We supply offices, hospitals and warehouses that number paper forms by hand, and they ask us for a sturdy stamp that prints a running serial number. We want a self-inking automatic numbering stamp with ten figures, struck by hand on a desk.

1. The number must fit a printed box 44 mm long and 6 mm high. Figures must be at least 3.5 mm high.
2. The last five figures count on by themselves. The first five are a branch and year code, which the clerk sets and which then stays put.
3. Forms come in sets. The clerk must be able to choose whether each number prints once, 2, 3, 6 or 20 times, or without end.
4. It prints with permanent oil-based ink. Only the figures may mark the paper.
5. The clerk sets a starting number and takes out the ink pad without tools, apart from a pencil or similar point.
6. Pressing it down to the paper takes no more than 80 N. Some clerks hit it hard: allow for 250 N on top, with the stamp standing on paper or on nothing.
7. It serves 500 impressions a day, 250 days a year, for five years.
8. At rest it stands in a rack space 105 mm wide, 55 mm deep and 185 mm high. It weighs no more than 550 g.
9. We expect to sell 60,000 a year. The factory cost should stay under 16 euros.
10. Our works has injection moulding, turning and milling, presses with progressive tools, laser cutting, grinding, and die casting in zinc and aluminium. Regular suppliers do sintering, forging, rubber moulding, wire and spring work, cold heading, heat treatment, painting, plating and engraving, and stock standard fasteners.

---

## What the brief fixes

Ten figures in 44 mm allow a pitch of up to 4.6 mm. I take 4 mm, with figures 2.3 mm wide and 4.2 mm high: 9 × 4 + 2.3 = 38.3 mm.

The life is 500 × 250 × 5 = 625,000 strokes. Two load cases follow from the 250 N blow. On paper, the figures carry it. With nothing below, the stamp's own stop must.

## Print, count, ink: the order matters

The figures are inked at rest. If the hand's downstroke advanced the number, a fresh, dry figure would meet the paper. So the number advances on the way up, after printing and before the pad returns. The return spring does that work.

| Choice | Alternative | Why it loses |
|---|---|---|
| Straight plunger, pad swings away | Type head that turns over to a pad above | Turning on the wheel shaft, the head would sweep 2 × 27 = 54 mm, out to the front edge of its roof. A cover around that breaks the 55 mm depth. |
| Swinging pad | Pad on a straight slide | It would wipe sideways across the figures while still pressed on them. |
| Return spring inside the stem | Spring around the stem, above the frame | Only 4.5 mm is left there at full stroke, so the stamp would grow taller, and open coils could pinch a hand. |
| Die-cast metal wheels | Engraved brass, or rubber type | Engraving 600,000 wheels a year breaks the cost aim. Oil-based ink swells common rubbers. |
| Cast frame | Bent sheet frame | Sheet needs an added guide bush and riveted lugs. |

## Wheels that carry five places

Each wheel has ten flats with raised figures, 12 mm from the shaft's axis. While one figure prints, its neighbours stay about 1 mm off the paper.

A wheel's 4 mm pitch divides into 2.5 mm for the figures and 1.5 mm for a ratchet. A 1 mm pawl finger runs in that gap. One pawl has five fingers, each 0.8 mm shorter than the last. Every ratchet has one deep notch, met when its wheel prints 9. The pawl sinks there, and the next finger reaches the next wheel. Five places need 4 × 0.8 = 3.2 mm of sinking.

The pawl hangs in a bail that rocks on the wheel shaft. Pins on the pad's links drive it through 45°. Pushing a wheel takes 36° + 3.8° of overshoot, so about 5° is spare. At the next downstroke a spring comb with one leaf per wheel draws the wheel back into line. The comb also holds the first five wheels where the clerk sets them.

## Repeating 20 times without sixty teeth

A feeler on the pawl rides on a counting wheel, which holds the pawl off until a deep notch arrives. Twelve teeth divide by 2, 3 and 6. A single wheel for 6 and 20 would need 60 teeth, 6° apart, and a 45° swing would skip several. So a second wheel with ten teeth works with the track of 2: 10 × 2 = 20. A track with no deep notch repeats without end. Beside the wheels, every stroke counts. The feeler slides to six positions, 1.5 mm apart.

## Getting the pad out of the way

Two links from the head turn a yoke about pivots at the front. Over the 23.5 mm stroke the links' geometry turns it about 80°, down and forward. At rest the felt's face lies 11.4 mm below the shaft and the figures reach 12 mm, so they dent it by 0.6 mm. A wheel just counted rests 3.8° past its line, and one edge of its figure dents only about 0.4 mm. The figures stand 0.7 mm high, so the wheel bodies hardly touch the felt. Play in the pivots takes about 0.2 mm of the dent.

For setting and cleaning, a lever catches the stem 17 mm down. The wheels can then be pushed round with a point. Pinching a clasp releases the pad holder.

## Where a 250 N blow goes

- **Head:** half the blow at each side gives 125 N × 28.9 mm = 3,600 N mm at mid-roof. With 6 mm flanges the section beside the stem hole sees about 170 MPa, so I use S355, which yields at 355 MPa. A flat 1.2 mm roof would see over 700 MPa and fold.
- **Wheel shaft:** a 40 mm row of wheels on a 57.8 mm span gives 2,360 N mm, or about 200 MPa in 4.95 mm of hardened steel, good for over 1,000 MPa.
- **Stem:** 250 N on the 30 mm² neck by the thread is 8 MPa, against 235 MPa.
- **No paper:** the shaft's ends land in the frame's slots when the figures are 0.5 mm below the base. Each leg takes 125 N on about 25 mm², or 5 MPa, where cast zinc bears some 200 MPa.

The return spring is estimated at 14 N at rest and 30 N at full stroke, a rate of 16 / 23.5 = 0.7 N/mm. It stands on a fixed pin that reaches through a slot in the stem.

## Materials and processes at 60,000 a year

| Pieces | Material | Process, and what it asks |
|---|---|---|
| Frame | Zinc, chromed | Die cast; draft, side slides for the legs; guide bore machined |
| Number, ten-tooth and twelve-tooth wheels | Zinc, nickelled over copper | Die cast; ratchets open along the axis, figures on bevelled feet; bores reamed |
| Cover | DC01, 0.6 mm, chromed | Drawn; sloping walls, holes pierced afterwards |
| Base, yoke, bail, holder, clasp | DC01 | Progressive dies; one thickness each, bend radii |
| Links | DC01, 1 mm | Compound die; flat |
| Head | S355, 1.2 mm | Progressive die; flanges bent last, shaft holes reamed in line |
| Pawl, selector, lock lever | C45 | Progressive dies, then hardened for wear |
| Comb | Stainless spring strip, 0.4 mm | Progressive die; generous bends |
| Stem | S235 tube, chromed | Turned, threaded, slotted; end flared in the head |
| Shaft | Stainless 420 | Hardened and ground |
| Pawl rod | Stainless 304 | Cut from wire |
| Knob, cap, side pieces | ABS | Moulded; the knob is hollow, hence a separate cap |
| Spacer, spring seat | Acetal | Moulded |
| Shoulder rivets and pins | Cold-heading steel | Headed; soft tails for staking |
| Pad, buffer, label | Felt, nitrile rubber, PET film | Cut with steel rules |

The knob and cap hold roughly 17 cm³. That is 18 g in ABS but about 110 g in zinc, which would use up the mass allowance.

Bought parts are M2.5 and M3 pan-head screws, shim rings, plain rivets for the comb and a semi-tubular rivet for the clasp. Springs are coiled to order.

## Building it from the wheels outwards

1. Flare the stem into the head; rivet on the comb; fit the buffer.
2. Stake the drive pins in the links and rivet the links to the head.
3. Stack spacer and wheels in the bail on a dummy shaft, choose the shim for 0.15 mm of end play, and hang the pawl, with its selector riveted on.
4. Put the stack in the head with a shim on each side, and rivet the yoke to the links.
5. Slide the head into the frame from below. Push in the wheel shaft and the yoke pins.
6. Fit lock lever, its spring and the cross pin, then seat, return spring and capped knob.
7. Snap in the side pieces; fit base, cover and label; clip in the pad holder.
8. Try printing, carries, repeats and lock on every stamp.

## Check against the brief

| Need | Verdict |
|---|---|
| 1. Number in its box | Met: 38.3 × 4.2 mm in 44 × 6 mm, figures above the 3.5 mm asked |
| 2. Five figures count | Five fingers for five wheels, none to spare; whether the return spring turns all five at once against the comb is to be worked out and tested |
| 3. Repeats | Drawn for 1, 2, 3, 6, 20 and endless. Open: the first set after a change may be wrong if the new repeat isn't first run out on scrap paper. The buyer must say whether that will do; if not, the counting wheels need a reset. The feeler's climb out of the deep notches is to be tested, oiled and dry |
| 4. Oil ink, clean print | Metal type suits the ink; clean print to be tested, as felt and stampings scatter the dent |
| 5. No tools | Met: lock, pointed stick, clasp |
| 6. 80 N to press | To be tested: spring estimated at 30 N, plus friction |
| 6. 250 N blow | Head, shaft, stem and frame hold by the sums above; moulded knob to be tested |
| 7. 625,000 strokes | To be tested |
| 8. Size at rest | Met: about 91 × 47 × 167 mm, over screw heads and grips, in 105 × 55 × 185 mm |
| 8. Mass | Estimated at 450 to 480 g; to be weighed |
| 9. 16 euros | Not costed yet, which must be done before tools are ordered; cast wheels, stampings and moulded parts serve it |

Trade-offs, some of them still open:

- After 99999 the count returns to 00000 and the fifth wheel from the left stays where it is, and leading zeros print.
- The selector must be lifted before it slides, and the first set after a change may be long or short. The instructions therefore tell the clerk to choose the repeat, set the number one below the start and strike scrap paper until the last wheel is seen to turn, which takes up to 20 strokes; 1 and endless need none of this.
- The mechanism needs oil, above all for repeats of 2 and 3.
- The pad holder can be put in upside down. Holder or yoke still needs a lug that prevents it.
- A full blow with something jammed under the pad will bend the yoke. I have to ask the buyer whether the 250 N covers this; if so, the yoke must be stiffened.
- Reaming every wheel and tapping the knob cost extra operations.

design.py (build123d, millimetres) builds the pieces and their assembly, and ends with product, the parts list, where each made piece names the folder of its shop programs. Part 1 of 2:

FILE: design.py
"""Automatic numbering stamp with ten wheels."""

from functools import cache
from math import atan2, cos, degrees, hypot, radians, sin, tan

from build123d import *


# Frame: an inverted U, parted at y = 0
FRAME_X, LEG_X, FRAME_Y, FRAME_TOP = 40, 33.5, 12, 79.5  # outer and inner half width, half depth, height
BAND, CROWN, CORNER, SHOULDER_X, FRAME_EDGE, DRAFT = 4.5, 1.5, 11, 38.8, 1.5, 2
SEAT_X, SEAT_TOP, WEB_X = 39.5, 50, 35.6  # seat of the side pieces, and the pocket behind them
FOOT_X, FOOT_Y, FOOT_TOP, RIB_X = 42, 11, 10, 31.3
BOSS_D, BORE_D, COLLAR_TOP, BUFFER_T = 22, 16, 82, 1.5  # boss and rubber buffer
COVER_SCREWS = [(0, 76.5), (-37, 37.5), (37, 37.5)]  # x, z
COVER_SCREW_D, COVER_HOLE_D, BASE_SCREW_D, BASE_SCREW_Z = 2.5, 2.9, 3, 6.2  # ISO 7045 M2.5 and M3 in ISO 273 medium holes
PEGS, PEG_D = [(-5, 16), (5, 16)], 2  # y, z; they locate a side piece
HOOK_Z, HOOK_W, HOOK_T, BARB = 45, 4, 1.2, 0.6  # its snap hook
PIN_Z, PIN_D, PIN_Y = 69, 4, 13  # cross pin and the face of its boss
LOCK_ARM, LOCK_HANDLE, LOCK_TURN, LOCK_DEPTH, TONGUE_W = 9, 12, 18, 17, 3.6
LOCK_PEG = (-8, 76.8)  # x, z; seat of the lock's spring

# Cover
COVER_T, COVER_FOOT, COVER_LIP, RIM = 0.6, 31.5, 43, 2
PANEL_X, PANEL_TOP, PANEL_H, PANEL_SLOPE = 32.6, 70.5, 8, 25
LABEL_W, LABEL_H, LABEL_Z, LABEL_T, RECESS = 36, 21, 56.5, 0.2, 0.4

# Plunger
STROKE, STEM_D, STEM_BORE, STEM_TOP, SLOT_W = 23.5, 15.9, 12, 146.5, 4.4
SPIGOT_D, THREAD_D, PILOT_D, PILOT_L, THREAD_END, NECK_L = 14, 15, 13.5, 4.5, 18, 20
KNOB_Z, KNOB_H, CAP_H, KNOB_R, KNOB_WALL, SOCKET_R = 110, 46, 10.5, 22, 2.5, 9
KNOB = [(10.9, 0), (11.3, 12), (12.1, 23), (13.1, 29.5), (15.6, 36.5), (19.5, 41.2), (21.4, 43.3), (KNOB_R, KNOB_H - 1.2)]  # r, z
CAP = [(KNOB_R, 0), (21, 3.6), (17.5, 7.1), (10, 9.7), (0, CAP_H)]
SPRING_D, SPRING_WIRE, SPRING_SEAT = 11, 1.1, 2
SPRING_L = STEM_TOP - PIN_Z - PIN_D / 2 - SPRING_SEAT

# Head: (y, z) from the wheel shaft; angles run from the top toward the back, as the wheels count
PLATE_T, SHAFT_Z, SHAFT_D, HEAD_X, ROOF = 1.2, 35, 5, 29.5, 19.5
WHEELS, PITCH, FIRST_X, DISC_W, TYPE_R, TYPE_H = 10, 4, -21.5, 2.5, 12, 0.7
FIGURE_W, FIGURE_H, LINE_W, BEVEL = 2.3, 4.2, 0.4, 0.07
HUB_D, HUB_H, PLATING, END_PLAY, SHIM_T = 8, 0.1, 0.03, 0.15, 0.3  # wheels touch by their hubs; the shim is chosen to give this end play
HEAD_FRONT, HEAD_BACK, HEAD_Y, FLANGE_X, FLANGE_H = -16.5, 13, 11.5, 26, 6  # the roof, the half width of its sides, and the flanges that stiffen it
RATCHET_R, TOOTH, STEP, CARRIES = 10, 0.5, 0.8, 5  # radius, height of a tooth's face, step from finger to finger, wheels that carry
UNDERCUT, CREST_ARC, FLANK_ARC, HOLLOW = 0.25, 4, 6, 0.9  # degrees of a tooth's face, crest and flank; depth of the detent's seat
DEEP_R = RATCHET_R - TOOTH - (CARRIES - 1) * STEP - 0.2
TOOTH_ANGLE, OVERSHOOT = 121.2, 3.8  # the face that the pawl pushes, and how far past the detent
COMB_T, COMB_R, COMB_X, COMB_ROOT, COMB_KNEE = 0.4, 1.6, 26.5, -12.2, -11  # strip, bend radius, half width, edge of the root, first bend
LEAF_W, LEAF_PITCH, LEAF_TAPER = 2.7, 3.3, (-10, -1.5)  # a leaf's root, least spacing, and y between which it narrows
COMB_RIVETS, RIVET_HOLE = [(x, -14.1) for x in (-14.25, -2.25, 9.75, 21)], 2.1
SWING_T, SWING_X, SWING_R, SWING_ANGLE = 1, 27.2, 16.3, 46
PAWL_T, PAWL_R, PAWL_X, PAWL_ANGLE, PAWL_AT = 0.8, 1.2, 26.05, 118, (-9.75, 11)
PAWL_REACH, PAWL_TIP, PAWL_BACK, PAWL_HEEL, PAWL_LIFT = 10.88, -1.54, 4.5, 2.5, 19  # from the rod; degrees to its stop
FINGER_W, ROD_D = 1, 2
FINGER_X = [FIRST_X + n * PITCH + (PITCH + DISC_W) / 2 for n in reversed(range(WHEELS))]

# Repeats: the selector's feeler holds the pawl off until it finds a deep notch under its whole width.
# From the left its settings are 0 (never), 20 (astride the tracks of 10 and 2), 2, 6, 3 and 1 (beside the wheel)
DECADE_X, DECADE_R, DECADE_LAG, DECADE_TRACKS = FIRST_X + WHEELS * PITCH, 11.3, 12.5, [(0, 1), (10, 1.1)]  # strokes to a count, width
REPEAT_X, REPEAT_R, REPEAT_LAG, TRACKS = DECADE_X + sum(width for _, width in DECADE_TRACKS), 10.5, 14, [(2, 2.6), (6, 0.8), (3, 1.5)]
DECADE_FLOOR, REPEAT_FLOOR, REPEAT_RAMP = 20, 23, 1.5  # degrees of a deep notch's floor, which lets the feeler sink for the longest carry; height of the ramp above the wall
SETTINGS, SETTING_PITCH, FEELER_W, FEELER_REACH, FEELER_TIP, FEELER_DEEP = 6, 1.5, 1.2, 8.5, -2, 6.6  # it stands nearer the rod than the fingers, and so climbs gentler ramps
SELECTOR_RIVETS, SELECTOR_Y, SELECTOR_HEEL, THUMB_X, SELECTOR_TRAVEL = (-6, 15), 6.2, 3.5, -11, (SETTINGS - 1) * SETTING_PITCH
FEELER_ROOT = FEELER_REACH - PAWL_T - PAWL_R - 0.2  # the pawl is cut back to here where the feeler passes
INDEX_X, INDEX_V = 4, 0.65  # the leg of the pawl's spring, and the depth of the notches that it clicks into

# Inking linkage: (y, z) above the floor
YOKE_PIVOT, YOKE_EYE, LINK_PIVOT = (-16, 36), (-9, 24), (-1.5, 48)
LINK_T, LINK_X, EYE_R, PIVOT_D, TAIL_D, PLAY = 1, 29.6, 2.9, 2.5, 1.8, 0.15
CRANK, CRANK_ANGLE, LINK_TURN = 6.45, 67.5, 78.2  # the drive finger on the link, from straight down, and its travel
BAR_Z, BAR_Y, STOP_X, STOP_W, STOP_H = 16.8, 5.6, 16, 5, 2.6  # two lugs behind the bar stop the holder
HOLDER_T, HOLDER_X, HOLDER_Y, TAB_Z, EAR_X, PAD_T = 0.6, 26, 6.2, 4.8, 5.3, 5
CLASP_T, CLASP_PIN, CLASP_DROP, CLASP_X, CATCH_W, GRIP_L, PINCH = 0.8, (-10.6, BAR_Z + 2), 3.2, 6.25, 8, 13, 37.5
BASE_Y, WINDOW, EAR_Y, EAR_TOP = 21, (55, 18), 13.5, 11

# Torsion springs: wire, radius, turns, further degrees, leg
CLASP_COIL = (0.9, 2.2, 8, 158, 6)
PAWL_COIL, LOCK_COIL = (0.7, 1.7, 12, 66, 7.5), (0.5, 3, 3, 280, 13)

# Middle lines of the figures 0 to 9, on a grid of 2 x 4; a block face with cut corners
CREST = [(-1, 1.4), (-0.4, 2), (0.4, 2), (1, 1.4)]
BOWL = [(-x, -y) for x, y in CREST]
SIX = [(-1, 0.3), (0.4, 0.3), (1, -0.3), *BOWL, *CREST[:2], (0.8, 2)]
FIGURES = [
    [(0, 2), *CREST[2:], *BOWL, *CREST[:2], (0, 2)],
    [(0, 2.2), (0, -2.2)],
    [*CREST, (1, 0.6), (-1, -2), (1.2, -2)],
    [(-1.2, 2), (1, 2), (-0.2, 0.3), *SIX[1:7]],
    [(0.5, -2.2), (0.5, 2), (-1, -0.9), (1.2, -0.9)],
    [(1.1, 2), (-1, 2), *SIX[:7]],
    SIX,
    [(-1.2, 2), (1, 2), (-0.3, -2.3)],
    [(0, 2), *CREST[2:], (1, 0.7), (-1, -0.7), *BOWL[::-1], (1, -0.7), (-1, 0.7), *CREST[:2], (0, 2)],
    [(-x, -y) for x, y in SIX],
]
UP = (Align.CENTER, Align.CENTER, Align.MIN)


def polar(r, angle):
    return r * sin(radians(angle)), r * cos(radians(angle))


def turned(point, angle):
    """A point (y, z), turned about x from the top toward the back."""
    return polar(hypot(*point), degrees(atan2(*point)) + angle)


def spoke(angle):
    return Rot(-angle, 0, 0)


HEAD_TOP = SHAFT_Z + ROOF + PLATE_T
BOSS_Z = HEAD_TOP + BUFFER_T
HOLDER_Z = BAR_Z + PLATE_T
ROD = turned(PAWL_AT, PAWL_ANGLE)
CRANK_PIN = polar(CRANK, 180 - CRANK_ANGLE)
DRIVE = (LINK_PIVOT[0] + CRANK_PIN[0], LINK_PIVOT[1] + CRANK_PIN[1] - SHAFT_Z)
FACE_Y = -FRAME_Y - PANEL_H - COVER_T


def outline(*corners):
    """A polygon; a third number rounds that corner."""
    with BuildSketch() as shape:
        Polygon(*[c[:2] for c in corners], align=None)
        for x, y, radius in (c for c in corners if len(c) == 3):
            fillet(shape.vertices().sort_by_distance((x, y))[0], radius)
    face = shape.face()
    return face if face.normal_at().Z > 0 else -face


def symmetric(*corners):
    """An outline from its right half."""
    return outline(*corners, *[(-c[0], *c[1:]) for c in reversed(corners)])


def bent(t, radius, *points):
    """The section of a bent strip, from its middle line and inner radius."""
    with BuildSketch() as section:
        with BuildLine():
            FilletPolyline(*points, radius=radius + t / 2)
        trace(line_width=t)
    return section.sketch


def arch(grow, bottom):
    """The frame's outline in front view."""
    side = [(FRAME_X + grow, bottom), (FRAME_X + grow, SEAT_TOP - 5, 200 + grow), (SHOULDER_X + grow, FRAME_TOP - CROWN + grow, CORNER + grow)]
    return outline(*side, (0, FRAME_TOP + grow, 150 + grow), *[(-c[0], *c[1:]) for c in reversed(side)])


def lug():
    """The blank of the right yoke lug, on the front half of the leg."""
    with BuildPart() as blank:
        with BuildSketch(Plane.XZ), Locations((HEAD_X + 2.6, YOKE_PIVOT[1])):
            RectangleRounded(5, 7, 0.8)
        extrude(amount=4 - YOKE_PIVOT[0], taper=1)
        with BuildSketch(Plane.YZ), Locations(YOKE_PIVOT):
            Circle(3.4)
            Rectangle(2 * FRAME_Y, 8, align=(Align.MIN, Align.CENTER))
        extrude(amount=FOOT_X, mode=Mode.INTERSECT)
    return blank.part


def lug_relief():
    """What is taken off the lug to let the link pass."""
    with BuildPart() as relief:
        with BuildSketch():
            add(outline((HEAD_X - 1, 0), (HEAD_X - 1, -14.2), (HEAD_X + 1.4, -13.6), (HEAD_X + 2, -10.5), (LEG_X + 0.1, -3), (LEG_X + 0.1, 0)))
        extrude(amount=SEAT_TOP)
    return relief.part


def rib_room():
    """Below the cover the legs widen toward the back; this is the room that they do it in."""
    with BuildPart() as room:
        with BuildSketch(Plane.YZ):
            add(outline((0, -9), (FRAME_Y - 1, -9), (FRAME_Y - 1, COVER_FOOT - 2), (0, COVER_FOOT)))
        extrude(amount=WEB_X, both=True)
    return room.part


def web_openings():
    """The guide slot of a leg, and its holes for the side piece."""
    with BuildSketch() as openings:
        SlotArc(Edge.make_line((0, SHAFT_Z + 1), (0, SHAFT_Z - STROKE + 0.15)), SHAFT_D + 0.25)
        with Locations(*PEGS):
            Circle(PEG_D / 2 + 0.12)
        with Locations((0, HOOK_Z + 0.05)):
            RectangleRounded(HOOK_W + 1.4, HOOK_T + BARB + 0.8, 0.5, align=(Align.CENTER, Align.MAX))
    return openings.sketch


@cache
def frame_casting():
    with BuildPart() as rib:
        with BuildSketch():
            add(outline((LEG_X, 0), (RIB_X, FRAME_Y - 1), (WEB_X, FRAME_Y - 1), (WEB_X, 0)))
        extrude(amount=COVER_FOOT)
        add(rib_room(), mode=Mode.INTERSECT)
    with BuildPart() as frame:
        with BuildSketch(Plane.XZ):
            add(arch(0, -5))
            add(symmetric((LEG_X, -9), (LEG_X, SEAT_TOP, 8), (FRAME_X - BAND - 0.4, SEAT_TOP + 6, 8),  # thinner behind the cover
                          (SHOULDER_X - BAND, FRAME_TOP - BAND - 0.5, CORNER - BAND)), mode=Mode.SUBTRACT)
        extrude(amount=FRAME_Y, taper=DRAFT)
        fillet([e for e in frame.faces().sort_by(Axis.Y)[0].edges() if e.center().Z > -4], FRAME_EDGE)
        mirror(about=Plane.XZ)
        add([rib.part, lug() - lug_relief()])
        with BuildSketch(Plane.YZ.offset(WEB_X)), Locations((0, FOOT_TOP / 2 - 1)):  # foot
            RectangleRounded(2 * FOOT_Y, FOOT_TOP + 2, 1)
        extrude(amount=FOOT_X - WEB_X, taper=1)
        with BuildSketch(Plane.XZ):  # sole, and seat of the side piece
            add(outline((RIB_X - 1, PLATE_T), (WEB_X - 1.3, PLATE_T), (FOOT_X, PLATE_T + 0.12, 1.5), (FOOT_X, FOOT_TOP - 0.3, 0.5), (SEAT_X, FOOT_TOP - 0.2),
                        (SEAT_X, SEAT_TOP), (FOOT_X + 1, SEAT_TOP + 0.3), (FOOT_X + 1, -6), (RIB_X - 1, -6)))
        extrude(amount=FRAME_Y + 1, both=True, mode=Mode.SUBTRACT)
        with BuildSketch(-Plane.YZ.offset(FOOT_X)):  # pockets
            with Locations((0, -(SEAT_TOP + FOOT_TOP) / 2)):
                RectangleRounded(15.6, SEAT_TOP - FOOT_TOP - 2.4, 1.8)
            with Locations((-6.2, 0.6 - BASE_SCREW_Z), (6.2, 0.6 - BASE_SCREW_Z)):
                RectangleRounded(5, 5, 1.3)
        extrude(amount=FOOT_X - WEB_X, taper=3, mode=Mode.SUBTRACT)
        with BuildSketch(Plane.YZ):
            add(web_openings())
        extrude(amount=FOOT_X, mode=Mode.SUBTRACT)
        split(bisect_by=Plane.YZ)
        mirror(about=Plane.YZ)
        with Locations((0, 0, BOSS_Z)):  # stem boss
            Cylinder(BOSS_D / 2, FRAME_TOP - 2 - BOSS_Z, align=UP)
        with Locations((0, 0, FRAME_TOP - 1)):  # collar
            Cone(BORE_D / 2 + 1.7, BORE_D / 2 + 0.9, COLLAR_TOP - FRAME_TOP + 1, align=UP)
        with BuildSketch(Plane.XZ), Locations((0, COVER_SCREWS[0][1] - 0.9)):  # boss of the top screw
            Circle(3.2)
        extrude(amount=FRAME_Y, taper=DRAFT)
        with Locations(Pos(0, 0, PIN_Z) * Rot(-90, 0, 0)):  # boss of the cross pin
            Cone(5, 4.5, PIN_Y, align=UP)
        with Locations(Pos(LOCK_PEG[0], FRAME_Y - 3, LOCK_PEG[1]) * Rot(-90, 0, 0)):
            Cone(1.4, 1.2, 7, align=UP)
        with BuildSketch(Plane.XZ.offset(-PIN_Y)), Locations((0, PIN_Z)):  # window of the lock, which stops and backs its tongue
            SlotArc(Edge.make_circle(LOCK_ARM, start_angle=262.8 - LOCK_TURN, end_angle=277.2), 2.3)
        extrude(amount=PIN_Y - 5, taper=DRAFT, mode=Mode.SUBTRACT)
    return frame.part


def make_frame():
    with BuildPart() as frame:
        add(frame_casting())
        with Locations((0, 0, COLLAR_TOP)):
            Hole(BORE_D / 2, COLLAR_TOP - BOSS_Z)
        with Locations(Plane.XZ.offset(FRAME_Y)), Locations(*COVER_SCREWS):
            Hole(COVER_SCREW_D / 2, 6)
        with Locations(Plane.XZ.offset(-PIN_Y)), Locations((0, PIN_Z)):
            Cylinder(PIN_D / 2, 7, align=UP, mode=Mode.SUBTRACT)
        with BuildSketch(Plane.YZ):
            with Locations((0, BASE_SCREW_Z)):
                Circle(BASE_SCREW_D / 2)
            with Locations(YOKE_PIVOT):
                Circle(PIVOT_D / 2)
        extrude(amount=FOOT_X, both=True, mode=Mode.SUBTRACT)
    return frame.part


@cache
def cover_form(skin):
    """The solid that lies under the cover (skin = 0), or under its outer face (skin = COVER_T)."""
    lean = tan(radians(PANEL_SLOPE))
    grow = skin / cos(radians(PANEL_SLOPE)) - skin * lean
    with BuildPart() as form:
        with BuildSketch(Plane.XZ):
            add(arch(0.3 + skin, 0))
        extrude(amount=FRAME_Y + skin, taper=DRAFT)
        fillet([e for e in form.faces().sort_by(Axis.Y)[0].edges() if e.center().Z > 2], FRAME_EDGE + skin)
        with BuildSketch(Plane.XZ.offset(FRAME_Y + skin)):
            add(symmetric((PANEL_X + grow, 10), (PANEL_X + grow, PANEL_TOP + grow, 8 + grow)))
        extrude(amount=PANEL_H, taper=PANEL_SLOPE)
        foot = form.faces().filter_by(Plane.XZ).sort_by(Axis.Y)[1].inner_wires()[0].edges()
        fillet([e for e in foot if e.center().Z > 15], 1.9 - skin)
        fillet([e for e in form.faces().sort_by(Axis.Y)[0].edges() if e.center().Z > 15], 2.4 + skin)
        with BuildSketch(Plane.XZ.offset(FRAME_Y + PANEL_H + skin - RECESS)), Locations((0, LABEL_Z)):
            RectangleRounded(LABEL_W + 1.2 - skin, LABEL_H + 1.2 - skin, 2.1 - skin / 2)
        extrude(amount=RECESS, taper=-50, mode=Mode.SUBTRACT)
    return form.part


def make_cover():
    with BuildPart() as cover:
        add(cover_form(COVER_T))
        add(cover_form(0), mode=Mode.SUBTRACT)
        with BuildSketch(Plane.XZ.offset(FRAME_Y - RIM)):
            add(symmetric((LEG_X + 1.3, COVER_LIP, 1), (LEG_X + 1.3, COVER_FOOT, 1), (FOOT_X, COVER_FOOT), (FOOT_X, COLLAR_TOP)))
            with Locations(*COVER_SCREWS):
                Circle(COVER_HOLE_D / 2, mode=Mode.SUBTRACT)
        extrude(amount=2 * PANEL_H, mode=Mode.INTERSECT)
    return cover.part


def make_label():
    with BuildPart() as label:
        with BuildSketch():
            RectangleRounded(LABEL_W, LABEL_H, 1.5)
        extrude(amount=LABEL_T)
    return label.part


def make_side_piece():
    """It snaps into the leg, and the base's ear traps its lower edge; with it off, the shaft pushes out."""
    reach = LEG_X - SEAT_X
    with BuildPart() as side:
        with BuildSketch(Plane.YZ), Locations((0, (SEAT_TOP + FOOT_TOP) / 2)):
            RectangleRounded(2 * (FRAME_Y - RIM) - 0.6, SEAT_TOP - FOOT_TOP - 0.2, 1)
        extrude(amount=FOOT_X - SEAT_X - 0.2, taper=DRAFT)
        fillet(side.faces().sort_by(Axis.X)[-1].edges(), 0.6)
        with BuildSketch(Plane.YZ), Locations(*PEGS):
            Circle(PEG_D / 2)
        extrude(amount=reach, taper=0.6)
        with BuildSketch(Plane.XZ), Locations((0, HOOK_Z)):
            add(outline((0, 0), (reach, 0), (reach, BARB), (reach - 0.3, BARB), (reach - 1.6, -0.1), (reach - 1.6, 0.2 - HOOK_T), (0, -HOOK_T)))
        extrude(amount=HOOK_W / 2, both=True)
    return side.part


def make_base():
    t, x = PLATE_T, FOOT_X + PLATE_T / 2
    with BuildPart() as base:
        with BuildSketch(Plane.XZ):
            add(bent(t, t, (-x, EAR_TOP + 2), (-x, t / 2), (x, t / 2), (x, EAR_TOP + 2)))
        extrude(amount=BASE_Y, both=True)
        with BuildSketch(Plane.YZ):
            add(symmetric((EAR_Y, 0), (EAR_Y, 5.5, 2), (4.5, EAR_TOP, 5)))
            with Locations((0, BASE_SCREW_Z)):
                Circle(BASE_SCREW_D / 2 + 0.2, mode=Mode.SUBTRACT)
        extrude(amount=2 * x, both=True, mode=Mode.INTERSECT)
        with BuildSketch():
            RectangleRounded(2 * (FOOT_X - t), 2 * BASE_Y, 2.4)
        extrude(amount=t)
        with BuildSketch():
            RectangleRounded(*WINDOW, 1.5)
        extrude(amount=t, mode=Mode.SUBTRACT)
    return base.part


THREAD_Z, TAP_Z = STEM_TOP - KNOB_Z - THREAD_END - 1, STEM_TOP - KNOB_Z - 1.5  # the tapped length of the knob's socket


def knob_blank():
    floor, core, guide = STEM_TOP - KNOB_Z, THREAD_D / 2 - 0.43, STEM_D / 2 + 0.1
    inside = [(KNOB_R - KNOB_WALL - 0.03, KNOB_H - 1.8), (16.9, 41.8), (13.7, 37.4), (11.2, 30), (SOCKET_R + 1.1, 22)]
    socket = [(SOCKET_R + 0.15, inside[-1][1]), (SOCKET_R - 0.1, floor + 2), (0, floor + 2)]
    with BuildPart() as knob:
        with BuildSketch(Plane.XZ) as section:
            with BuildLine():
                Spline(*KNOB, tangents=((0.03, 1), (0.05, 1)), tangent_scalars=(1, 1))
                Polyline(KNOB[-1], (KNOB_R + 0.02, KNOB_H), (KNOB_R - KNOB_WALL, KNOB_H), inside[0])
                Spline(*inside)
                Polyline(inside[-1], *socket, (0, floor), (core - 0.19, floor), (core, THREAD_Z), (guide, THREAD_Z), (guide + 0.17, 0), KNOB[0])
            make_face()
            fillet([section.vertices().sort_by_distance(p)[0] for p in (KNOB[0], socket[1])], 0.8)
            fillet([section.vertices().sort_by_distance(p)[0] for p in (inside[-1], socket[0])], 0.4)
        revolve(axis=Axis.Z)
    return knob.part


def make_knob():
    with BuildPart() as knob:  # hollow, with an M15 x 1 socket
        add(knob_blank())
        Cylinder(THREAD_D / 2, TAP_Z, align=UP, mode=Mode.SUBTRACT)
    return knob.part

def make_cap():  # closes the hollow knob, with its seam on the rim
    r = KNOB_R - KNOB_WALL - 0.06
    with BuildPart() as cap:
        with BuildSketch(Plane.XZ):
            with BuildLine():
                Spline(*CAP, tangents=((-0.03, 1), (-1, 0)), tangent_scalars=(1, 1))
                Spline((r - 1.5, 0), (17.4, 2.8), (15, 5.3), (9, 7.3), (0, CAP_H - KNOB_WALL), tangents=((-0.05, 1), (-1, 0)), tangent_scalars=(1, 1))
                Line((0, CAP_H), (0, CAP_H - KNOB_WALL))
                Polyline((KNOB_R, 0), (r, 0), (r - 0.03, -1.6), (r - 1.4, -1.6), (r - 1.5, 0))  # spigot
            make_face()
        revolve(axis=Axis.Z)
    return cap.part


STEM_L = STEM_TOP - HEAD_TOP
SLOT = (PIN_Z - LOCK_ARM - HEAD_TOP, PIN_Z + STROKE + 1 - HEAD_TOP)  # centres of its ends
NOTCH = (-3.4, SLOT[0] + LOCK_DEPTH + 0.6, 3)  # x, z and width of the lock's notch


def make_stem(flared=True):
    """z = 0 is the shoulder that stands on the head."""
    r, bore, spigot = STEM_D / 2, STEM_BORE / 2, SPIGOT_D / 2
    end = [(spigot, -PLATE_T), (spigot + 0.6, -PLATE_T), (spigot + 0.6, -PLATE_T - 0.6), (bore, -PLATE_T - 0.6)] if flared else [(spigot, -PLATE_T - 1), (bore, -PLATE_T - 1)]
    with BuildPart() as stem:
        with BuildSketch(Plane.XZ):
            add(outline((bore, STEM_L), (PILOT_D / 2, STEM_L), (PILOT_D / 2, STEM_L - PILOT_L), (THREAD_D / 2, STEM_L - PILOT_L - 0.7),
                        (THREAD_D / 2, STEM_L - THREAD_END), (PILOT_D / 2, STEM_L - THREAD_END), (PILOT_D / 2, STEM_L - NECK_L), (r, STEM_L - NECK_L), (r, 0), (spigot, 0), *end))
        revolve(axis=Axis.Z)
        with BuildSketch(Plane.XZ):
            with Locations((0, sum(SLOT) / 2)):
                SlotCenterToCenter(SLOT[1] - SLOT[0], SLOT_W, rotation=90)
            with Locations((NOTCH[0] / 2, NOTCH[1])):
                SlotCenterToCenter(-NOTCH[0], NOTCH[2])
        extrude(amount=-STEM_D, mode=Mode.SUBTRACT)
    return stem.part


def tube(outer, bore, length):
    with BuildPart() as ring:
        Cylinder(outer / 2, length, align=UP)
        Hole(bore / 2)
    return ring.part


def stepped(*steps, start=0):
    """A round piece along z, from (diameter, length) steps."""
    with BuildPart() as pin:
        for d, length in steps:
            with Locations((0, 0, start)):
                Cylinder(d / 2, length, align=UP)
            start += length
        chamfer([f.edge() for f in pin.faces().filter_by(Plane.XY) if len(f.edges()) == 1], 0.2)
    return pin.part


def rod(d, length):
    with BuildPart() as bar:
        Cylinder(d / 2, length, align=UP)
        chamfer(bar.edges().filter_by(GeomType.CIRCLE), d / 10)
    return bar.part


def make_buffer():  # takes the blow of the returning head
    return tube(BOSS_D, STEM_D - 0.6, BUFFER_T)


def make_return_spring():
    return tube(SPRING_D, SPRING_D - 2 * SPRING_WIRE, SPRING_L)


def make_spring_seat():  # lies on the cross pin and centres the return spring in the stem
    r, spigot = STEM_BORE / 2 - 0.2, SPRING_D / 2 - SPRING_WIRE - 0.2
    with BuildPart() as seat:
        with BuildSketch(Plane.XZ):
            add(outline((2.3, 0), (r, 0), (r - 0.05, SPRING_SEAT, 0.3), (spigot, SPRING_SEAT, 0.3), (spigot - 0.2, 3 * SPRING_SEAT, 0.6), (2.4, 3 * SPRING_SEAT)))
        revolve(axis=Axis.Z)
    return seat.part


CROSS_PIN = [(PIN_D + 0.02, PIN_Y + STEM_BORE / 2 - 0.7), (5, PLATE_T + 3.1), (9, 1.5)]  # knurled shank, journal of the lock and its spring, and head


def make_cross_pin():
    return stepped(*CROSS_PIN, start=-CROSS_PIN[0][1])


def make_lock_lever():  # behind the frame
    t = PLATE_T
    with BuildPart() as lever:
        with BuildSketch(Plane.YZ):
            add(bent(t, 1.5 * t, (SPRING_D / 2 + 0.3 - PIN_Y, -LOCK_ARM), (t / 2, -LOCK_ARM), (t / 2, LOCK_HANDLE), (8, LOCK_HANDLE)))
        extrude(amount=6, both=True)
        with BuildSketch(Plane.XZ):
            add(symmetric((TONGUE_W / 2, -LOCK_ARM - t), (TONGUE_W / 2, 0), (3, 0), (3, LOCK_HANDLE + t)))
            Circle(5)
            Circle((CROSS_PIN[1][0] + PLAY) / 2, mode=Mode.SUBTRACT)
        extrude(amount=PIN_Y, both=True, mode=Mode.INTERSECT)
    return lever.part


def make_head(bore=SHAFT_D):  # behind the cover
    t, x, top = PLATE_T, HEAD_X - PLATE_T / 2, ROOF + PLATE_T
    pivot, front, back = (LINK_PIVOT[0], LINK_PIVOT[1] - SHAFT_Z), HEAD_FRONT - 1.5 * t, HEAD_BACK + 1.5 * t
    with BuildPart() as head:
        with BuildSketch(Plane.XZ):
            add(bent(t, t, (-x, -8), (-x, top - t / 2), (x, top - t / 2), (x, -8)))
        extrude(amount=20, both=True)
        with BuildSketch(Plane.YZ):
            add(outline((-HEAD_Y, top), (-HEAD_Y, 7, 4), (-4.5, -6, 4), (7, -6, 4), (18, 0, 4), (18, 9, 4), (HEAD_Y, 15, 2), (HEAD_Y, top)))
            Circle(bore / 2, mode=Mode.SUBTRACT)
            with Locations(pivot):
                Circle(TAIL_D / 2, mode=Mode.SUBTRACT)
                SlotArc(Edge.make_circle(CRANK, start_angle=CRANK_ANGLE - 171, end_angle=CRANK_ANGLE - 88), PIVOT_D + 0.8, mode=Mode.SUBTRACT)
        extrude(amount=HEAD_X, both=True, mode=Mode.INTERSECT)
        with BuildSketch(Plane.XY.offset(ROOF)):
            add(symmetric((FLANGE_X, HEAD_BACK), (FLANGE_X, HEAD_Y, 1), (HEAD_X - 2 * t, HEAD_Y), (HEAD_X - 2 * t, -HEAD_Y), (FLANGE_X, -HEAD_Y, 1), (FLANGE_X, HEAD_FRONT)))
        extrude(amount=t)
        with BuildSketch(Plane.YZ):
            add(bent(t, t, (front, top - FLANGE_H), (front, top - t / 2), (back, top - t / 2), (back, top - FLANGE_H)))
        extrude(amount=FLANGE_X, both=True)
        with Locations((0, 0, top)):
            Hole(SPIGOT_D / 2 + 0.05, t)
            with Locations(*COMB_RIVETS):
                Hole(RIVET_HOLE / 2, t)
    return head.part


def tooth(radius, teeth, face):
    """The corners of the gap behind a face: its undercut tip, its root, the detent's hollow, and the top of the next tooth's flank."""
    shoulder = face - 360 / teeth + CREST_ARC
    return polar(radius, face - UNDERCUT), polar(radius - TOOTH, face), polar(radius - HOLLOW, shoulder + FLANK_ARC), polar(radius, shoulder)


def ratchet(radius, teeth, every, deep, floor, relief=0, ramp=0):
    """Each so many teeth have a deep notch, with a floor of so many degrees, a crowned ramp (on a radial wall, if its height is given),
    and a tip relieved by so many degrees for the leaning pawl. All have the same shoulder for the detent."""
    corners = []
    for k in range(teeth):
        face = TOOTH_ANGLE - k * 360 / teeth
        tip, root, hollow, shoulder = tooth(radius, teeth, face)
        if every and k % every == 0:
            crown = polar(radius - ramp, face - floor) if ramp else polar((deep + radius) / 2, face - floor - (360 / teeth - CREST_ARC - floor) / 3)
            corners += [polar(radius, face + relief), polar(deep + 3, face), polar(deep, face), polar(deep, face - floor), (*crown, 6)]
        else:
            corners += [tip, root, hollow]
        corners.append((*shoulder, 0.5))
    return outline(*corners)


def type_line(corners, lean):
    """A face on a bevelled foot, which also spreads by the angle at which its slide leans."""
    shift = TYPE_H * tan(radians(lean))
    return [*corners, *[Vector(p) + (x, y, TYPE_H) for p in corners for x in (-BEVEL, BEVEL) for y in (min(shift, 0) - BEVEL, max(shift, 0) + BEVEL)]]


def figure(line, lean):
    """Strokes with mitred corners along a middle line; z = 0 is the printing face."""
    points = [Vector(x * (FIGURE_W - LINE_W) / 2, y * (FIGURE_H - LINE_W) / 4) for x, y in line]
    normals = [(end - start).normalized().rotate(Axis.Z, 90) for start, end in zip(points, points[1:])]
    mitres = [(m + n) / (1 + m.dot(n)) * LINE_W / 2 for m, n in zip(normals[:1] + normals, normals + normals[-1:])]
    with BuildPart() as shape:
        for p, m, q, n in zip(points, mitres, points[1:], mitres[1:]):
            ConvexPolyhedron(type_line([p - m, q - n, q + n, p + m], lean))
        ConvexPolyhedron(type_line([Vector(x * FIGURE_W / 2, y * FIGURE_H / 2) for x in (-1, 1) for y in (-1, 1)], lean), mode=Mode.INTERSECT)
    return shape.part


@cache
def wheel_casting():
    land = TYPE_R - TYPE_H
    figures = [spoke(-36 * k) * Pos(DISC_W / 2, 0, -TYPE_R) * figure(line, 36 * k - 90 * round(36 * k / 90)) for k, line in enumerate(FIGURES)]  # the die has four slides
    with BuildPart() as wheel:
        with BuildSketch(Plane.YZ):
            Polygon(*[turned(p, -36 * k) for k in range(10) for p in ((2.8, land), (-2.8, land), polar(land - 0.15, -18))], align=None)
        extrude(amount=DISC_W)
        with BuildSketch(Plane.YZ):
            add(ratchet(RATCHET_R, 10, 10, DEEP_R, 16))
        extrude(amount=PITCH - PLATING - HUB_H)
        with BuildSketch(Plane.YZ):
            Circle(HUB_D / 2)
        extrude(amount=PITCH - PLATING)
        add(figures)
    return wheel.part


def bored(casting):
    with BuildPart() as wheel:
        add(casting)
        with Locations(Plane.YZ):
            Hole(SHAFT_D / 2)
    return wheel.part


def make_number_wheel():
    return bored(wheel_casting())


def tracked(radius, teeth, tracks, width, **notch):
    """Ratchets side by side, on a hub of that width."""
    start = 0
    with BuildPart() as wheel:
        for every, track in tracks:
            with BuildSketch(Plane.YZ.offset(start)):
                add(ratchet(radius, teeth, every, FEELER_DEEP, **notch))
            extrude(amount=min(track, width - start))
            start += track
        with BuildSketch(Plane.YZ):
            Circle(HUB_D / 2)
        extrude(amount=width)
    return wheel.part


DECADE_W, REPEAT_W = REPEAT_X - DECADE_X - PLATING, SWING_X - SWING_T - END_PLAY / 2 - REPEAT_X - PLATING


def decade_casting():
    return tracked(DECADE_R, 10, DECADE_TRACKS, DECADE_W, floor=DECADE_FLOOR, relief=2)


def make_decade_wheel():
    return bored(decade_casting())


def repeat_casting():  # its hub leaves room for the end of the drive finger
    return tracked(REPEAT_R, 12, TRACKS, REPEAT_W, floor=REPEAT_FLOOR, ramp=REPEAT_RAMP)


def make_repeat_wheel():
    return bored(repeat_casting())


SPACER_L = SWING_X - SWING_T + FIRST_X - SHIM_T - END_PLAY / 2


def make_spacer():
    with BuildPart() as spacer:
        Cone(4.3, 4.2, SPACER_L, align=UP)
        Cone(11, 10.95, 1.8, align=UP)
        fillet(spacer.edges().filter_by(GeomType.CIRCLE).group_by(Axis.Z)[1].sort_by(SortBy.RADIUS)[0], 0.8)
        Cone(2.6, 2.65, SPACER_L, align=UP, mode=Mode.SUBTRACT)
    return spacer.part


def make_shaft():
    return rod(SHAFT_D - 0.05, 2 * SEAT_X - 0.6)


def make_pawl_rod():
    return rod(ROD_D, 2 * (HEAD_X - PLATE_T) - 0.4)


def leaf_section(radius, teeth, face):
    """A detent's V nose: one side lies on a tooth's flank, the other runs along the gap and ends against the next face."""
    _, root, hollow, shoulder = (Vector(p) for p in tooth(radius, teeth, face))
    down, along = (hollow - shoulder).normalized(), (root - hollow).normalized()
    m, n = (way.rotate(Axis.Z, 90) for way in (down, along))
    z, off = ROOF - COMB_T / 2, COMB_T / 2 + 0.01
    return bent(COMB_T, COMB_R, (HEAD_FRONT, z), (COMB_KNEE, z), shoulder - down * 1.2 + m * off, hollow + (m + n) / (1 + m.dot(n)) * off, root - along * 0.05 + n * off)


def leaf(section, skew=0):
    """Its nose lies at x = 0, its wider root at x = skew."""
    (wide, narrow), root, nose = LEAF_TAPER, LEAF_W / 2, FINGER_W / 2
    with BuildPart() as strip:
        with BuildSketch(Plane.YZ):
            add(section)
        extrude(amount=PITCH, both=True)
        with BuildSketch():
            add(outline((skew + root, HEAD_FRONT), (skew + root, wide), (nose, narrow), (nose, TYPE_R), (-nose, TYPE_R), (-nose, narrow), (skew - root, wide), (skew - root, HEAD_FRONT)))
        extrude(amount=ROOF, mode=Mode.INTERSECT)
    return strip.part


def make_comb():  # its noses centre the wheels between a flank and a face
    decade_x = DECADE_X + DECADE_W / 2
    number = leaf(leaf_section(RATCHET_R, 10, TOOTH_ANGLE - 72))
    decade = leaf(leaf_section(DECADE_R, 10, TOOTH_ANGLE - 72 - DECADE_LAG), skew=FINGER_X[0] + LEAF_PITCH - decade_x)
    repeat = leaf(leaf_section(REPEAT_R, 12, TOOTH_ANGLE - 60 - REPEAT_LAG))
    with BuildPart() as comb:
        with BuildSketch(Plane.XY.offset(ROOF)):
            add(symmetric((COMB_X, HEAD_FRONT, 0.5), (COMB_X, COMB_ROOT, 0.2)))
        extrude(amount=-COMB_T)
        add([*[Pos(x, 0, 0) * number for x in FINGER_X], Pos(decade_x, 0, 0) * decade, Pos(FINGER_X[0] + 2 * LEAF_PITCH, 0, 0) * repeat])
        fillet([e for e in comb.edges().filter_by(Axis.Z) if abs(e.center().Y - COMB_ROOT) < 0.01 and abs(e.center().X) < COMB_X - 0.3], 0.25)
        with Locations((0, 0, ROOF)), Locations(*COMB_RIVETS):
            Hole(RIVET_HOLE / 2, COMB_T)
    return comb.part


def make_swing():  # drawn with its bridge on top
    t, x, top = SWING_T, SWING_X - SWING_T / 2, SWING_R + SWING_T
    fork = degrees(atan2(*DRIVE)) - SWING_ANGLE
    with BuildPart() as swing:
        with BuildSketch(Plane.XZ):
            add(bent(t, t, (-x, -6), (-x, top - t / 2), (x, top - t / 2), (x, -6)))
        extrude(amount=12, both=True)
        with BuildSketch(Plane.YZ):
            add(outline((3, top), (-3, top), (-3, 13.6), (*turned((-3.8, 13), fork), 0.6), turned((-3.8, 0), fork), (0, -2), (4, 2.4), (4, 5.5, 3), (10.6, 14.8, 2.4), (3, 14.8, 0.6)))
            Circle(4.8)
            Circle((SHAFT_D + 0.1) / 2, mode=Mode.SUBTRACT)
            with Locations(turned(ROD, -SWING_ANGLE)):
                Circle(2.4)
                Circle((ROD_D + 0.05) / 2, mode=Mode.SUBTRACT)
            with Locations(polar(11.4, fork)):
                SlotCenterToCenter(10, PIVOT_D + 0.1, rotation=90 - fork, mode=Mode.SUBTRACT)
        extrude(amount=SWING_X, both=True, mode=Mode.INTERSECT)
    return swing.part


def make_pawl():  # about its rod; each finger is a step shorter than the one before
    t, x, z, y = PAWL_T, PAWL_X - PAWL_T / 2, PAWL_BACK + PAWL_T / 2, PAWL_REACH - PAWL_T / 2
    front = PAWL_REACH - t - PAWL_R
    with BuildPart() as pawl:
        with BuildSketch(Plane.XZ):
            add(bent(t, PAWL_R, (-x, -3), (-x, z), (x, z), (x, -3)))
        extrude(amount=12, both=True)
        with BuildSketch(Plane.YZ):
            tail = [(-5.6, 0.1, 0.5), (-5.9, -1.35, 0.4), (-4.6, -1.45), (-1.5, -2.2, 1)]  # meets the swing's bridge when the pawl is lifted
            add(outline((PAWL_HEEL, z + 1), (PAWL_HEEL, 2.6, 0.4), (-1.2, 2.6, 2), *tail, (2, -2.2, 2), (5.5, 2.2, 3), (front, 3), (front, z + 1)))
            Circle((ROD_D + 0.1) / 2, mode=Mode.SUBTRACT)
        extrude(amount=PAWL_X, both=True, mode=Mode.INTERSECT)
        with BuildSketch(), Locations((FINGER_X[0] + FINGER_W / 2, FEELER_ROOT)):
            RectangleRounded(PAWL_REACH, PAWL_REACH, 0.6, align=Align.MIN)
        extrude(amount=2 * z, mode=Mode.SUBTRACT)
        for k in range(CARRIES):
            with BuildSketch(Plane.YZ.offset(FINGER_X[k])):
                add(bent(t, PAWL_R, (front - 1, z), (y, z), (y, PAWL_TIP + k * STEP)))
            extrude(amount=FINGER_W / 2, both=True)
        chamfer([e for e in pawl.edges().filter_by(Axis.Y) if e.center().Y > y - 0.1], 0.15)  # leads each finger in between the wheels
        with BuildSketch(Plane.XY.offset(z)):
            with Locations(*[(x, SELECTOR_Y) for x in SELECTOR_RIVETS]):
                Circle(TAIL_D / 2)
            with Locations((INDEX_X, PAWL_HEEL)):  # guides the spring's leg
                SlotCenterToCenter(2 * (SELECTOR_HEEL - PAWL_HEEL + 0.2), t, rotation=90)
        extrude(amount=t, both=True, mode=Mode.SUBTRACT)
    return pawl.part


def make_selector():  # lies on the pawl, set to 1; it is lifted and slid by its tab
    t, z, y = PAWL_T, PAWL_BACK + 1.5 * PAWL_T, FEELER_REACH - PAWL_T / 2
    feeler, front = REPEAT_X - SETTING_PITCH + SELECTOR_TRAVEL, PAWL_REACH - t - PAWL_R
    left, right = feeler - FEELER_W / 2 - t, feeler + FEELER_W / 2
    with BuildPart() as selector:
        with BuildSketch(Plane.XZ.offset(-front)):
            add(bent(t, PAWL_R, (THUMB_X, z + 4), (THUMB_X, z), (left, z)))
        extrude(amount=front - SELECTOR_HEEL)
        with BuildSketch(Plane.XY.offset(z)):
            add(outline((left, SELECTOR_HEEL), (right, SELECTOR_HEEL, 1), (right, FEELER_ROOT), (left, FEELER_ROOT)))
        extrude(amount=t / 2, both=True)
        with BuildSketch(Plane.YZ.offset(feeler)):
            add(bent(t, PAWL_R, (FEELER_ROOT, z), (y, z), (y, FEELER_TIP)))
        extrude(amount=FEELER_W / 2, both=True)
        with BuildSketch(Plane.XY.offset(z)):
            with Locations(*[(x + SELECTOR_TRAVEL / 2, SELECTOR_Y) for x in SELECTOR_RIVETS]):
                SlotCenterToCenter(SELECTOR_TRAVEL - 0.1, PIVOT_D + 0.1)
            with Locations(*[(INDEX_X + k * SETTING_PITCH, SELECTOR_HEEL) for k in range(SETTINGS)]):  # index: one notch a setting
                add(outline((INDEX_V, 0), (0, INDEX_V, 0.25), (-INDEX_V, 0)))
        extrude(amount=t, both=True, mode=Mode.SUBTRACT)
    return selector.part


def rivet(sheet, shoulder, head, staked):
    """A shoulder pin; z = 0 is the face of the sheet that its tail is staked in."""
    tail = [(TAIL_D + 1, 0.5), (TAIL_D, sheet)] if staked else [(TAIL_D - 0.1, 1.12 * sheet + 1.3)]
    return stepped(*tail, (PIVOT_D, shoulder), *([(4.6, 0.8)] if head else []), start=-sum(length for _, length in tail))


def make_link_rivet(staked=True):
    return rivet(PLATE_T, LINK_X + LINK_T - HEAD_X + 0.1, True, staked)


def make_selector_rivet(staked=True):
    return rivet(PAWL_T, PAWL_T + 0.08, True, staked)


def make_drive_finger(staked=True):  # reaches right through the swing's fork
    return rivet(LINK_T, LINK_X - SWING_X + SWING_T + 0.3, False, staked)


YOKE_PIN = [(PIVOT_D - 0.05, PLATE_T + 0.6), (PIVOT_D + 0.02, 4.4)]  # journal and knurled shank


def make_yoke_pin():
    return stepped(*YOKE_PIN, start=-YOKE_PIN[0][1])


def make_link():
    eye = Vector(YOKE_EYE) - Vector(LINK_PIVOT)
    with BuildPart() as link:
        with BuildSketch(Plane.YZ):
            SlotArc(Edge.make_line((0, 0), eye), 4.4)
            SlotArc(Edge.make_line((0, 0), CRANK_PIN), 5)
            with Locations((0, 0), eye):
                Circle(EYE_R)
                Circle((PIVOT_D + 0.1) / 2, mode=Mode.SUBTRACT)
            with Locations(CRANK_PIN):
                Circle(TAIL_D / 2, mode=Mode.SUBTRACT)
        extrude(amount=LINK_T)
    return link.part


def make_yoke():
    t, x = PLATE_T, HEAD_X - PLATE_T / 2
    (py, pz), (ey, ez), knee = YOKE_PIVOT, YOKE_EYE, BAR_Z + 2 * PLATE_T + 1
    with BuildPart() as yoke:
        with BuildSketch(Plane.XZ):
            add(bent(t, t, (-x, pz + 5), (-x, BAR_Z + t / 2), (x, BAR_Z + t / 2), (x, pz + 5)))
        extrude(amount=20, both=True)
        with BuildSketch(Plane.YZ):
            add(outline((BAR_Y, 0), (BAR_Y, knee + 0.6, 1.5), (ey + 3, ez + 2, 6), (py + 2.3, pz + 1.3), (py - 2.5, pz - 1), (ey - 3.4, knee + 0.6, 3), (-BAR_Y, knee, 0.6), (-BAR_Y, 0)))
            with Locations(YOKE_PIVOT):
                Circle(EYE_R + 0.1)
                Circle((PIVOT_D + 0.1) / 2, mode=Mode.SUBTRACT)
            with Locations(YOKE_EYE):
                Circle(TAIL_D / 2, mode=Mode.SUBTRACT)
        extrude(amount=HEAD_X, both=True, mode=Mode.INTERSECT)
        for side in (1, -1):  # stops of the holder
            with BuildSketch(Plane.YZ.offset(side * STOP_X)):
                add(outline((0, BAR_Z), (HOLDER_Y + t, BAR_Z, 1.5 * t), (HOLDER_Y + t, HOLDER_Z + STOP_H), (HOLDER_Y, HOLDER_Z + STOP_H), (HOLDER_Y, HOLDER_Z, t / 2), (0, HOLDER_Z)))
            extrude(amount=STOP_W / 2, both=True)
        with BuildSketch(Plane.XY.offset(BAR_Z)):  # slot for the clasp
            RectangleRounded(CATCH_W + 0.5, PLATE_T, 0.2)
        extrude(amount=t, mode=Mode.SUBTRACT)
    return yoke.part

def make_pad_holder():
    """z = 0 is its underside."""
    t, r, x, y = HOLDER_T, 0.4, HOLDER_X - HOLDER_T / 2, HOLDER_Y - HOLDER_T / 2
    pin, ear, tab = (CLASP_PIN[0], CLASP_PIN[1] - HOLDER_Z), EAR_X - t / 2, TAB_Z + t / 2
    with BuildPart() as holder:
        with BuildSketch(Plane.YZ):
            add(bent(t, r, (-y, TAB_Z + 0.9), (-y, t / 2), (y, t / 2), (y, 3.6)))
        extrude(amount=HOLDER_X - t - r, both=True)
        with BuildSketch(Plane.XZ):  # the front wall steps down to the tab
            add(symmetric((EAR_X, TAB_Z - r), (EAR_X, TAB_Z + 0.2), (17.5, TAB_Z + 0.2, 0.3), (17.5, 2 * TAB_Z)))
            add(symmetric((EAR_X, TAB_Z - r), (EAR_X, TAB_Z + 1)))
        extrude(amount=HOLDER_Y, mode=Mode.SUBTRACT)
        for side in (1, -1):  # end tabs
            with BuildSketch(Plane.XZ.offset(side * 3.4)):
                add(bent(t, r, (-x, 3.2), (-x, t / 2), (x, t / 2), (x, 3.2)))
            extrude(amount=1.1, both=True)
        with BuildSketch(Plane.YZ):
            add(bent(t, r, (-y, 2), (-y, tab), (pin[0] - 5, tab)))
        extrude(amount=EAR_X - t - r, both=True)
        with BuildSketch(Plane.XZ.offset(-pin[0])):
            add(bent(t, r, (-ear, pin[1] - 2.4), (-ear, tab), (ear, tab), (ear, pin[1] - 2.4)))
        extrude(amount=2.4, both=True)
        fillet(holder.edges().filter_by(Axis.X).group_by(Axis.Z)[0], 0.8)
        with BuildSketch(Plane.XY.offset(TAB_Z)):
            add(symmetric((8, pin[0] - 3.4, 0.8), (8, pin[0] - GRIP_L, 4)))
        extrude(amount=t)
        with BuildSketch(Plane.YZ), Locations(pin):
            Circle(RIVET_HOLE / 2 + 0.05)
        extrude(amount=EAR_X, both=True, mode=Mode.SUBTRACT)
    return holder.part


def make_pad():
    with BuildPart() as pad:
        with BuildSketch():
            RectangleRounded(2 * (HOLDER_X - HOLDER_T) + 0.6, 2 * (HOLDER_Y - HOLDER_T) + 0.6, 0.5)
        extrude(amount=PAD_T)
    return pad.part


def make_clasp():
    """About its pin."""
    t, r, z, x, hook = CLASP_T, 0.5, -CLASP_DROP - CLASP_T / 2, CLASP_X - CLASP_T / 2, -CLASP_PIN[0]
    flat, bar = CLASP_X - t - r, BAR_Z - CLASP_PIN[1]
    thumb = Plane(origin=(0, -3.6, z), x_dir=(1, 0, 0), z_dir=(0, *polar(1, -10)))
    with BuildPart() as clasp:
        with BuildSketch(Plane.YZ):
            add(bent(t, r, tuple(thumb.origin - thumb.y_dir * 2)[1:], (-3.6, z), (hook, z), (hook, bar + PLATE_T - 0.05)))
        extrude(amount=flat, both=True)
        with Locations((flat, hook, bar), (-flat, hook, bar)):  # shoulders beside the tongue bear on the yoke
            Box(2 * flat - CATCH_W, 2 * t, 2, align=UP, mode=Mode.SUBTRACT)
        with BuildSketch(Plane.XZ):
            add(bent(t, r, (-x, 2.4), (-x, z), (x, z), (x, 2.4)))
        extrude(amount=2.4, both=True)
        fillet(clasp.edges().filter_by(Axis.X).group_by(Axis.Z)[-1], 2.2)
        with BuildSketch(thumb):
            add(symmetric((8, -0.6, 0.8), (8, 2.6 - GRIP_L, 4)))
        extrude(amount=t / 2, both=True)
        with Locations(Plane.YZ):
            Hole(RIVET_HOLE / 2)
    return clasp.part


def coil_path(wire, radius, turns, more, leg):
    """A torsion spring's middle line about z: it comes in along +y and is wound right-handed."""
    pitch, count = wire + 0.05, turns + more / 360
    helix = Edge.make_helix(pitch, pitch * count, radius, center=(0, 0, -pitch * count / 2))
    come, go = Vector(0, 1), Vector(polar(1, -more))
    return Wire([Edge.make_spline([helix @ 0 - come * leg, helix @ 0], [come, helix % 0]), helix, Edge.make_spline([helix @ 1, helix @ 1 + go * leg], [helix % 1, go])])


def torsion_spring(sizes):
    path = coil_path(*sizes)
    with BuildPart() as spring:
        with BuildSketch(Plane(path @ 0, z_dir=path % 0)):
            Circle(sizes[0] / 2)
        sweep(path=path)
    return spring.part


def make_pawl_spring():
    return torsion_spring(PAWL_COIL)


def make_lock_spring():  # throws the lock out when the knob is pressed
    return torsion_spring(LOCK_COIL)


def make_clasp_spring():
    return torsion_spring(CLASP_COIL)


def pan_screw(d, length, head, height):
    with BuildPart() as screw:
        Cylinder(head / 2, height, align=UP)
        fillet(screw.edges().sort_by(Axis.Z)[-1], 0.6 * height)
        with BuildSketch(Plane.XY.offset(height)):
            Rectangle(d, d / 4)
            Rectangle(d / 4, d)
        extrude(amount=-0.55 * height, mode=Mode.SUBTRACT)
        with Locations((0, 0, -length)):
            Cylinder(d / 2, length, align=UP)
    return screw.part


def solid_rivet(grip):
    with BuildPart() as body:
        with BuildSketch(Plane.XZ):
            add(outline((0, 1.2), (1.75, 1.2, 1.15), (1.75, 0), (1, 0), (1, -grip), (1.75, -grip), (1.75, -grip - 1.2, 1.15), (0, -grip - 1.2)))
        revolve(axis=Axis.Z)
    return body.part


def make_clasp_pin():
    """A semi-tubular rivet, DIN 6791: only its hollow end is rolled over, so the shank stays straight and free."""
    grip = 2 * CLASP_X + 0.08
    with BuildPart() as pin:
        with BuildSketch(Plane.XZ):
            add(outline((0, 0.5), (2, 0.5, 0.4), (2, 0), (1, 0), (1, -grip), (1.6, -grip), (1.6, -grip - 0.45, 0.3), (0.6, -grip - 0.45, 0.4), (0.6, 1 - grip), (0, 1.3 - grip)))
        revolve(axis=Axis.Z)
    return pin.part


if __name__ == "__main__":
    def outward(side, x, y, z):
        return Pos(side * x, y, z) * Rot(0, 90 * side, 0)

    SIDES = (-1, 1)
    shaft = Pos(0, 0, SHAFT_Z)
    on_pawl = shaft * spoke(PAWL_ANGLE) * Pos(0, *PAWL_AT)
    behind = Pos(0, PIN_Y, PIN_Z) * Rot(-90, 0, 0)
    pawl_coil = Pos(INDEX_X - (coil_path(*PAWL_COIL) @ 1).Z, ROD[0], SHAFT_Z + ROD[1]) * spoke(SWING_ANGLE + 64.8) * Rot(0, 90, 0)
    clasp_coil = Pos(0, *CLASP_PIN) * spoke(-8.3) * Rot(0, 90, 0)
    lock_coil = behind * Pos(0, 0, (PLATE_T + CROSS_PIN[1][1]) / 2) * Rot(0, 0, 290.7)
    wheel, link, link_rivet, finger, side_piece = make_number_wheel(), make_link(), make_link_rivet(), make_drive_finger(), make_side_piece()
    selector_rivet, cover_screw, base_screw = make_selector_rivet(), pan_screw(COVER_SCREW_D, 4, 5, 2.1), pan_screw(BASE_SCREW_D, 8, 5.6, 2.4)
    comb_rivet, yoke_pin, shim = solid_rivet(PLATE_T + COMB_T), make_yoke_pin(), tube(10, 5.1, 1)
    shown = [36 * int(digit) for digit in "0000009998"]
    shown[-1] += OVERSHOOT
    assembly = Compound(children=[
        make_frame(),  # Frame-1
        make_cover(),  # Cover-1
        Pos(0, FACE_Y + RECESS, LABEL_Z) * Rot(90, 0, 0) * make_label(),  # Label-1
        *[Pos(x, -FRAME_Y - COVER_T, z) * Rot(90, 0, 0) * cover_screw for x, z in COVER_SCREWS],  # Cover screw
        *[Rot(0, 0, turn) * Pos(SEAT_X, 0, 0) * side_piece for turn in (180, 0)],  # Side piece
        make_base(),  # Base-1
        *[outward(s, FOOT_X + PLATE_T, 0, BASE_SCREW_Z) * base_screw for s in SIDES],  # Base screw
        Pos(0, 0, KNOB_Z) * make_knob(),  # Knob-1
        Pos(0, 0, KNOB_Z + KNOB_H) * make_cap(),  # Knob cap-1
        Pos(0, 0, HEAD_TOP) * make_stem(),  # Stem-1
        Pos(0, 0, HEAD_TOP) * make_buffer(),  # Buffer-1
        Pos(0, 0, STEM_TOP - SPRING_L) * make_return_spring(),  # Return spring-1
        Pos(0, 0, PIN_Z + PIN_D / 2) * make_spring_seat(),  # Spring seat-1
        behind * make_cross_pin(),  # Cross pin-1
        Pos(0, PIN_Y, PIN_Z) * make_lock_lever(),  # Lock lever-1
        lock_coil * make_lock_spring(),  # Lock spring-1
        shaft * make_head(),  # Head-1
        shaft * make_comb(),  # Detent comb-1
        *[Pos(x, y, HEAD_TOP) * comb_rivet for x, y in COMB_RIVETS],  # Comb rivet
        outward(1, 0.3 - SEAT_X, 0, SHAFT_Z) * make_shaft(),  # Shaft-1
        *[outward(s, SWING_X + 0.05, 0, SHAFT_Z) * shim for s in SIDES],  # Shim
        outward(-1, SPACER_L - FIRST_X, 0, SHAFT_Z) * tube(10, 5.1, SHIM_T),  # Stack shim-1
        outward(-1, -FIRST_X, 0, SHAFT_Z) * make_spacer(),  # Spacer-1
        *[Pos(FIRST_X + n * PITCH, 0, SHAFT_Z) * spoke(angle) * wheel for n, angle in enumerate(shown)],  # Number wheel
        Pos(DECADE_X, 0, SHAFT_Z) * spoke(-DECADE_LAG) * make_decade_wheel(),  # Decade wheel-1
        Pos(REPEAT_X, 0, SHAFT_Z) * spoke(-REPEAT_LAG) * make_repeat_wheel(),  # Repeat wheel-1
        shaft * spoke(SWING_ANGLE) * make_swing(),  # Swing-1
        on_pawl * make_pawl(),  # Pawl-1
        outward(1, PLATE_T - HEAD_X + 0.2, ROD[0], SHAFT_Z + ROD[1]) * make_pawl_rod(),  # Pawl rod-1
        pawl_coil * make_pawl_spring(),  # Pawl spring-1
        on_pawl * make_selector(),  # Selector-1
        *[on_pawl * Pos(x, SELECTOR_Y, PAWL_BACK + PAWL_T) * selector_rivet for x in SELECTOR_RIVETS],  # Selector rivet
        *[Pos(x, *LINK_PIVOT) * link for x in (-LINK_X - LINK_T, LINK_X)],  # Link
        *[outward(s, HEAD_X, *at) * link_rivet for at in (LINK_PIVOT, YOKE_EYE) for s in SIDES],  # Link rivet
        *[outward(-s, -LINK_X, DRIVE[0], SHAFT_Z + DRIVE[1]) * finger for s in SIDES],  # Drive finger
        make_yoke(),  # Yoke-1
        *[outward(s, HEAD_X + 0.3, *YOKE_PIVOT) * yoke_pin for s in SIDES],  # Yoke pin
        Pos(0, 0, HOLDER_Z) * make_pad_holder(),  # Pad holder-1
        Pos(0, 0, HOLDER_Z + HOLDER_T) * make_pad(),  # Pad-1
        Pos(0, *CLASP_PIN) * make_clasp(),  # Clasp-1
        outward(1, CLASP_X + 0.04, *CLASP_PIN) * make_clasp_pin(),  # Clasp pin-1
        clasp_coil * make_clasp_spring(),  # Clasp spring-1
    ])

    def made(name, material, finish, **more):
        return {name: {"folder": name.lower().replace(" ", "_"), "material": material, "finish": finish, **more}}

    def copies(name, count):
        return [f"{name}-{n + 1}" for n in range(count)]
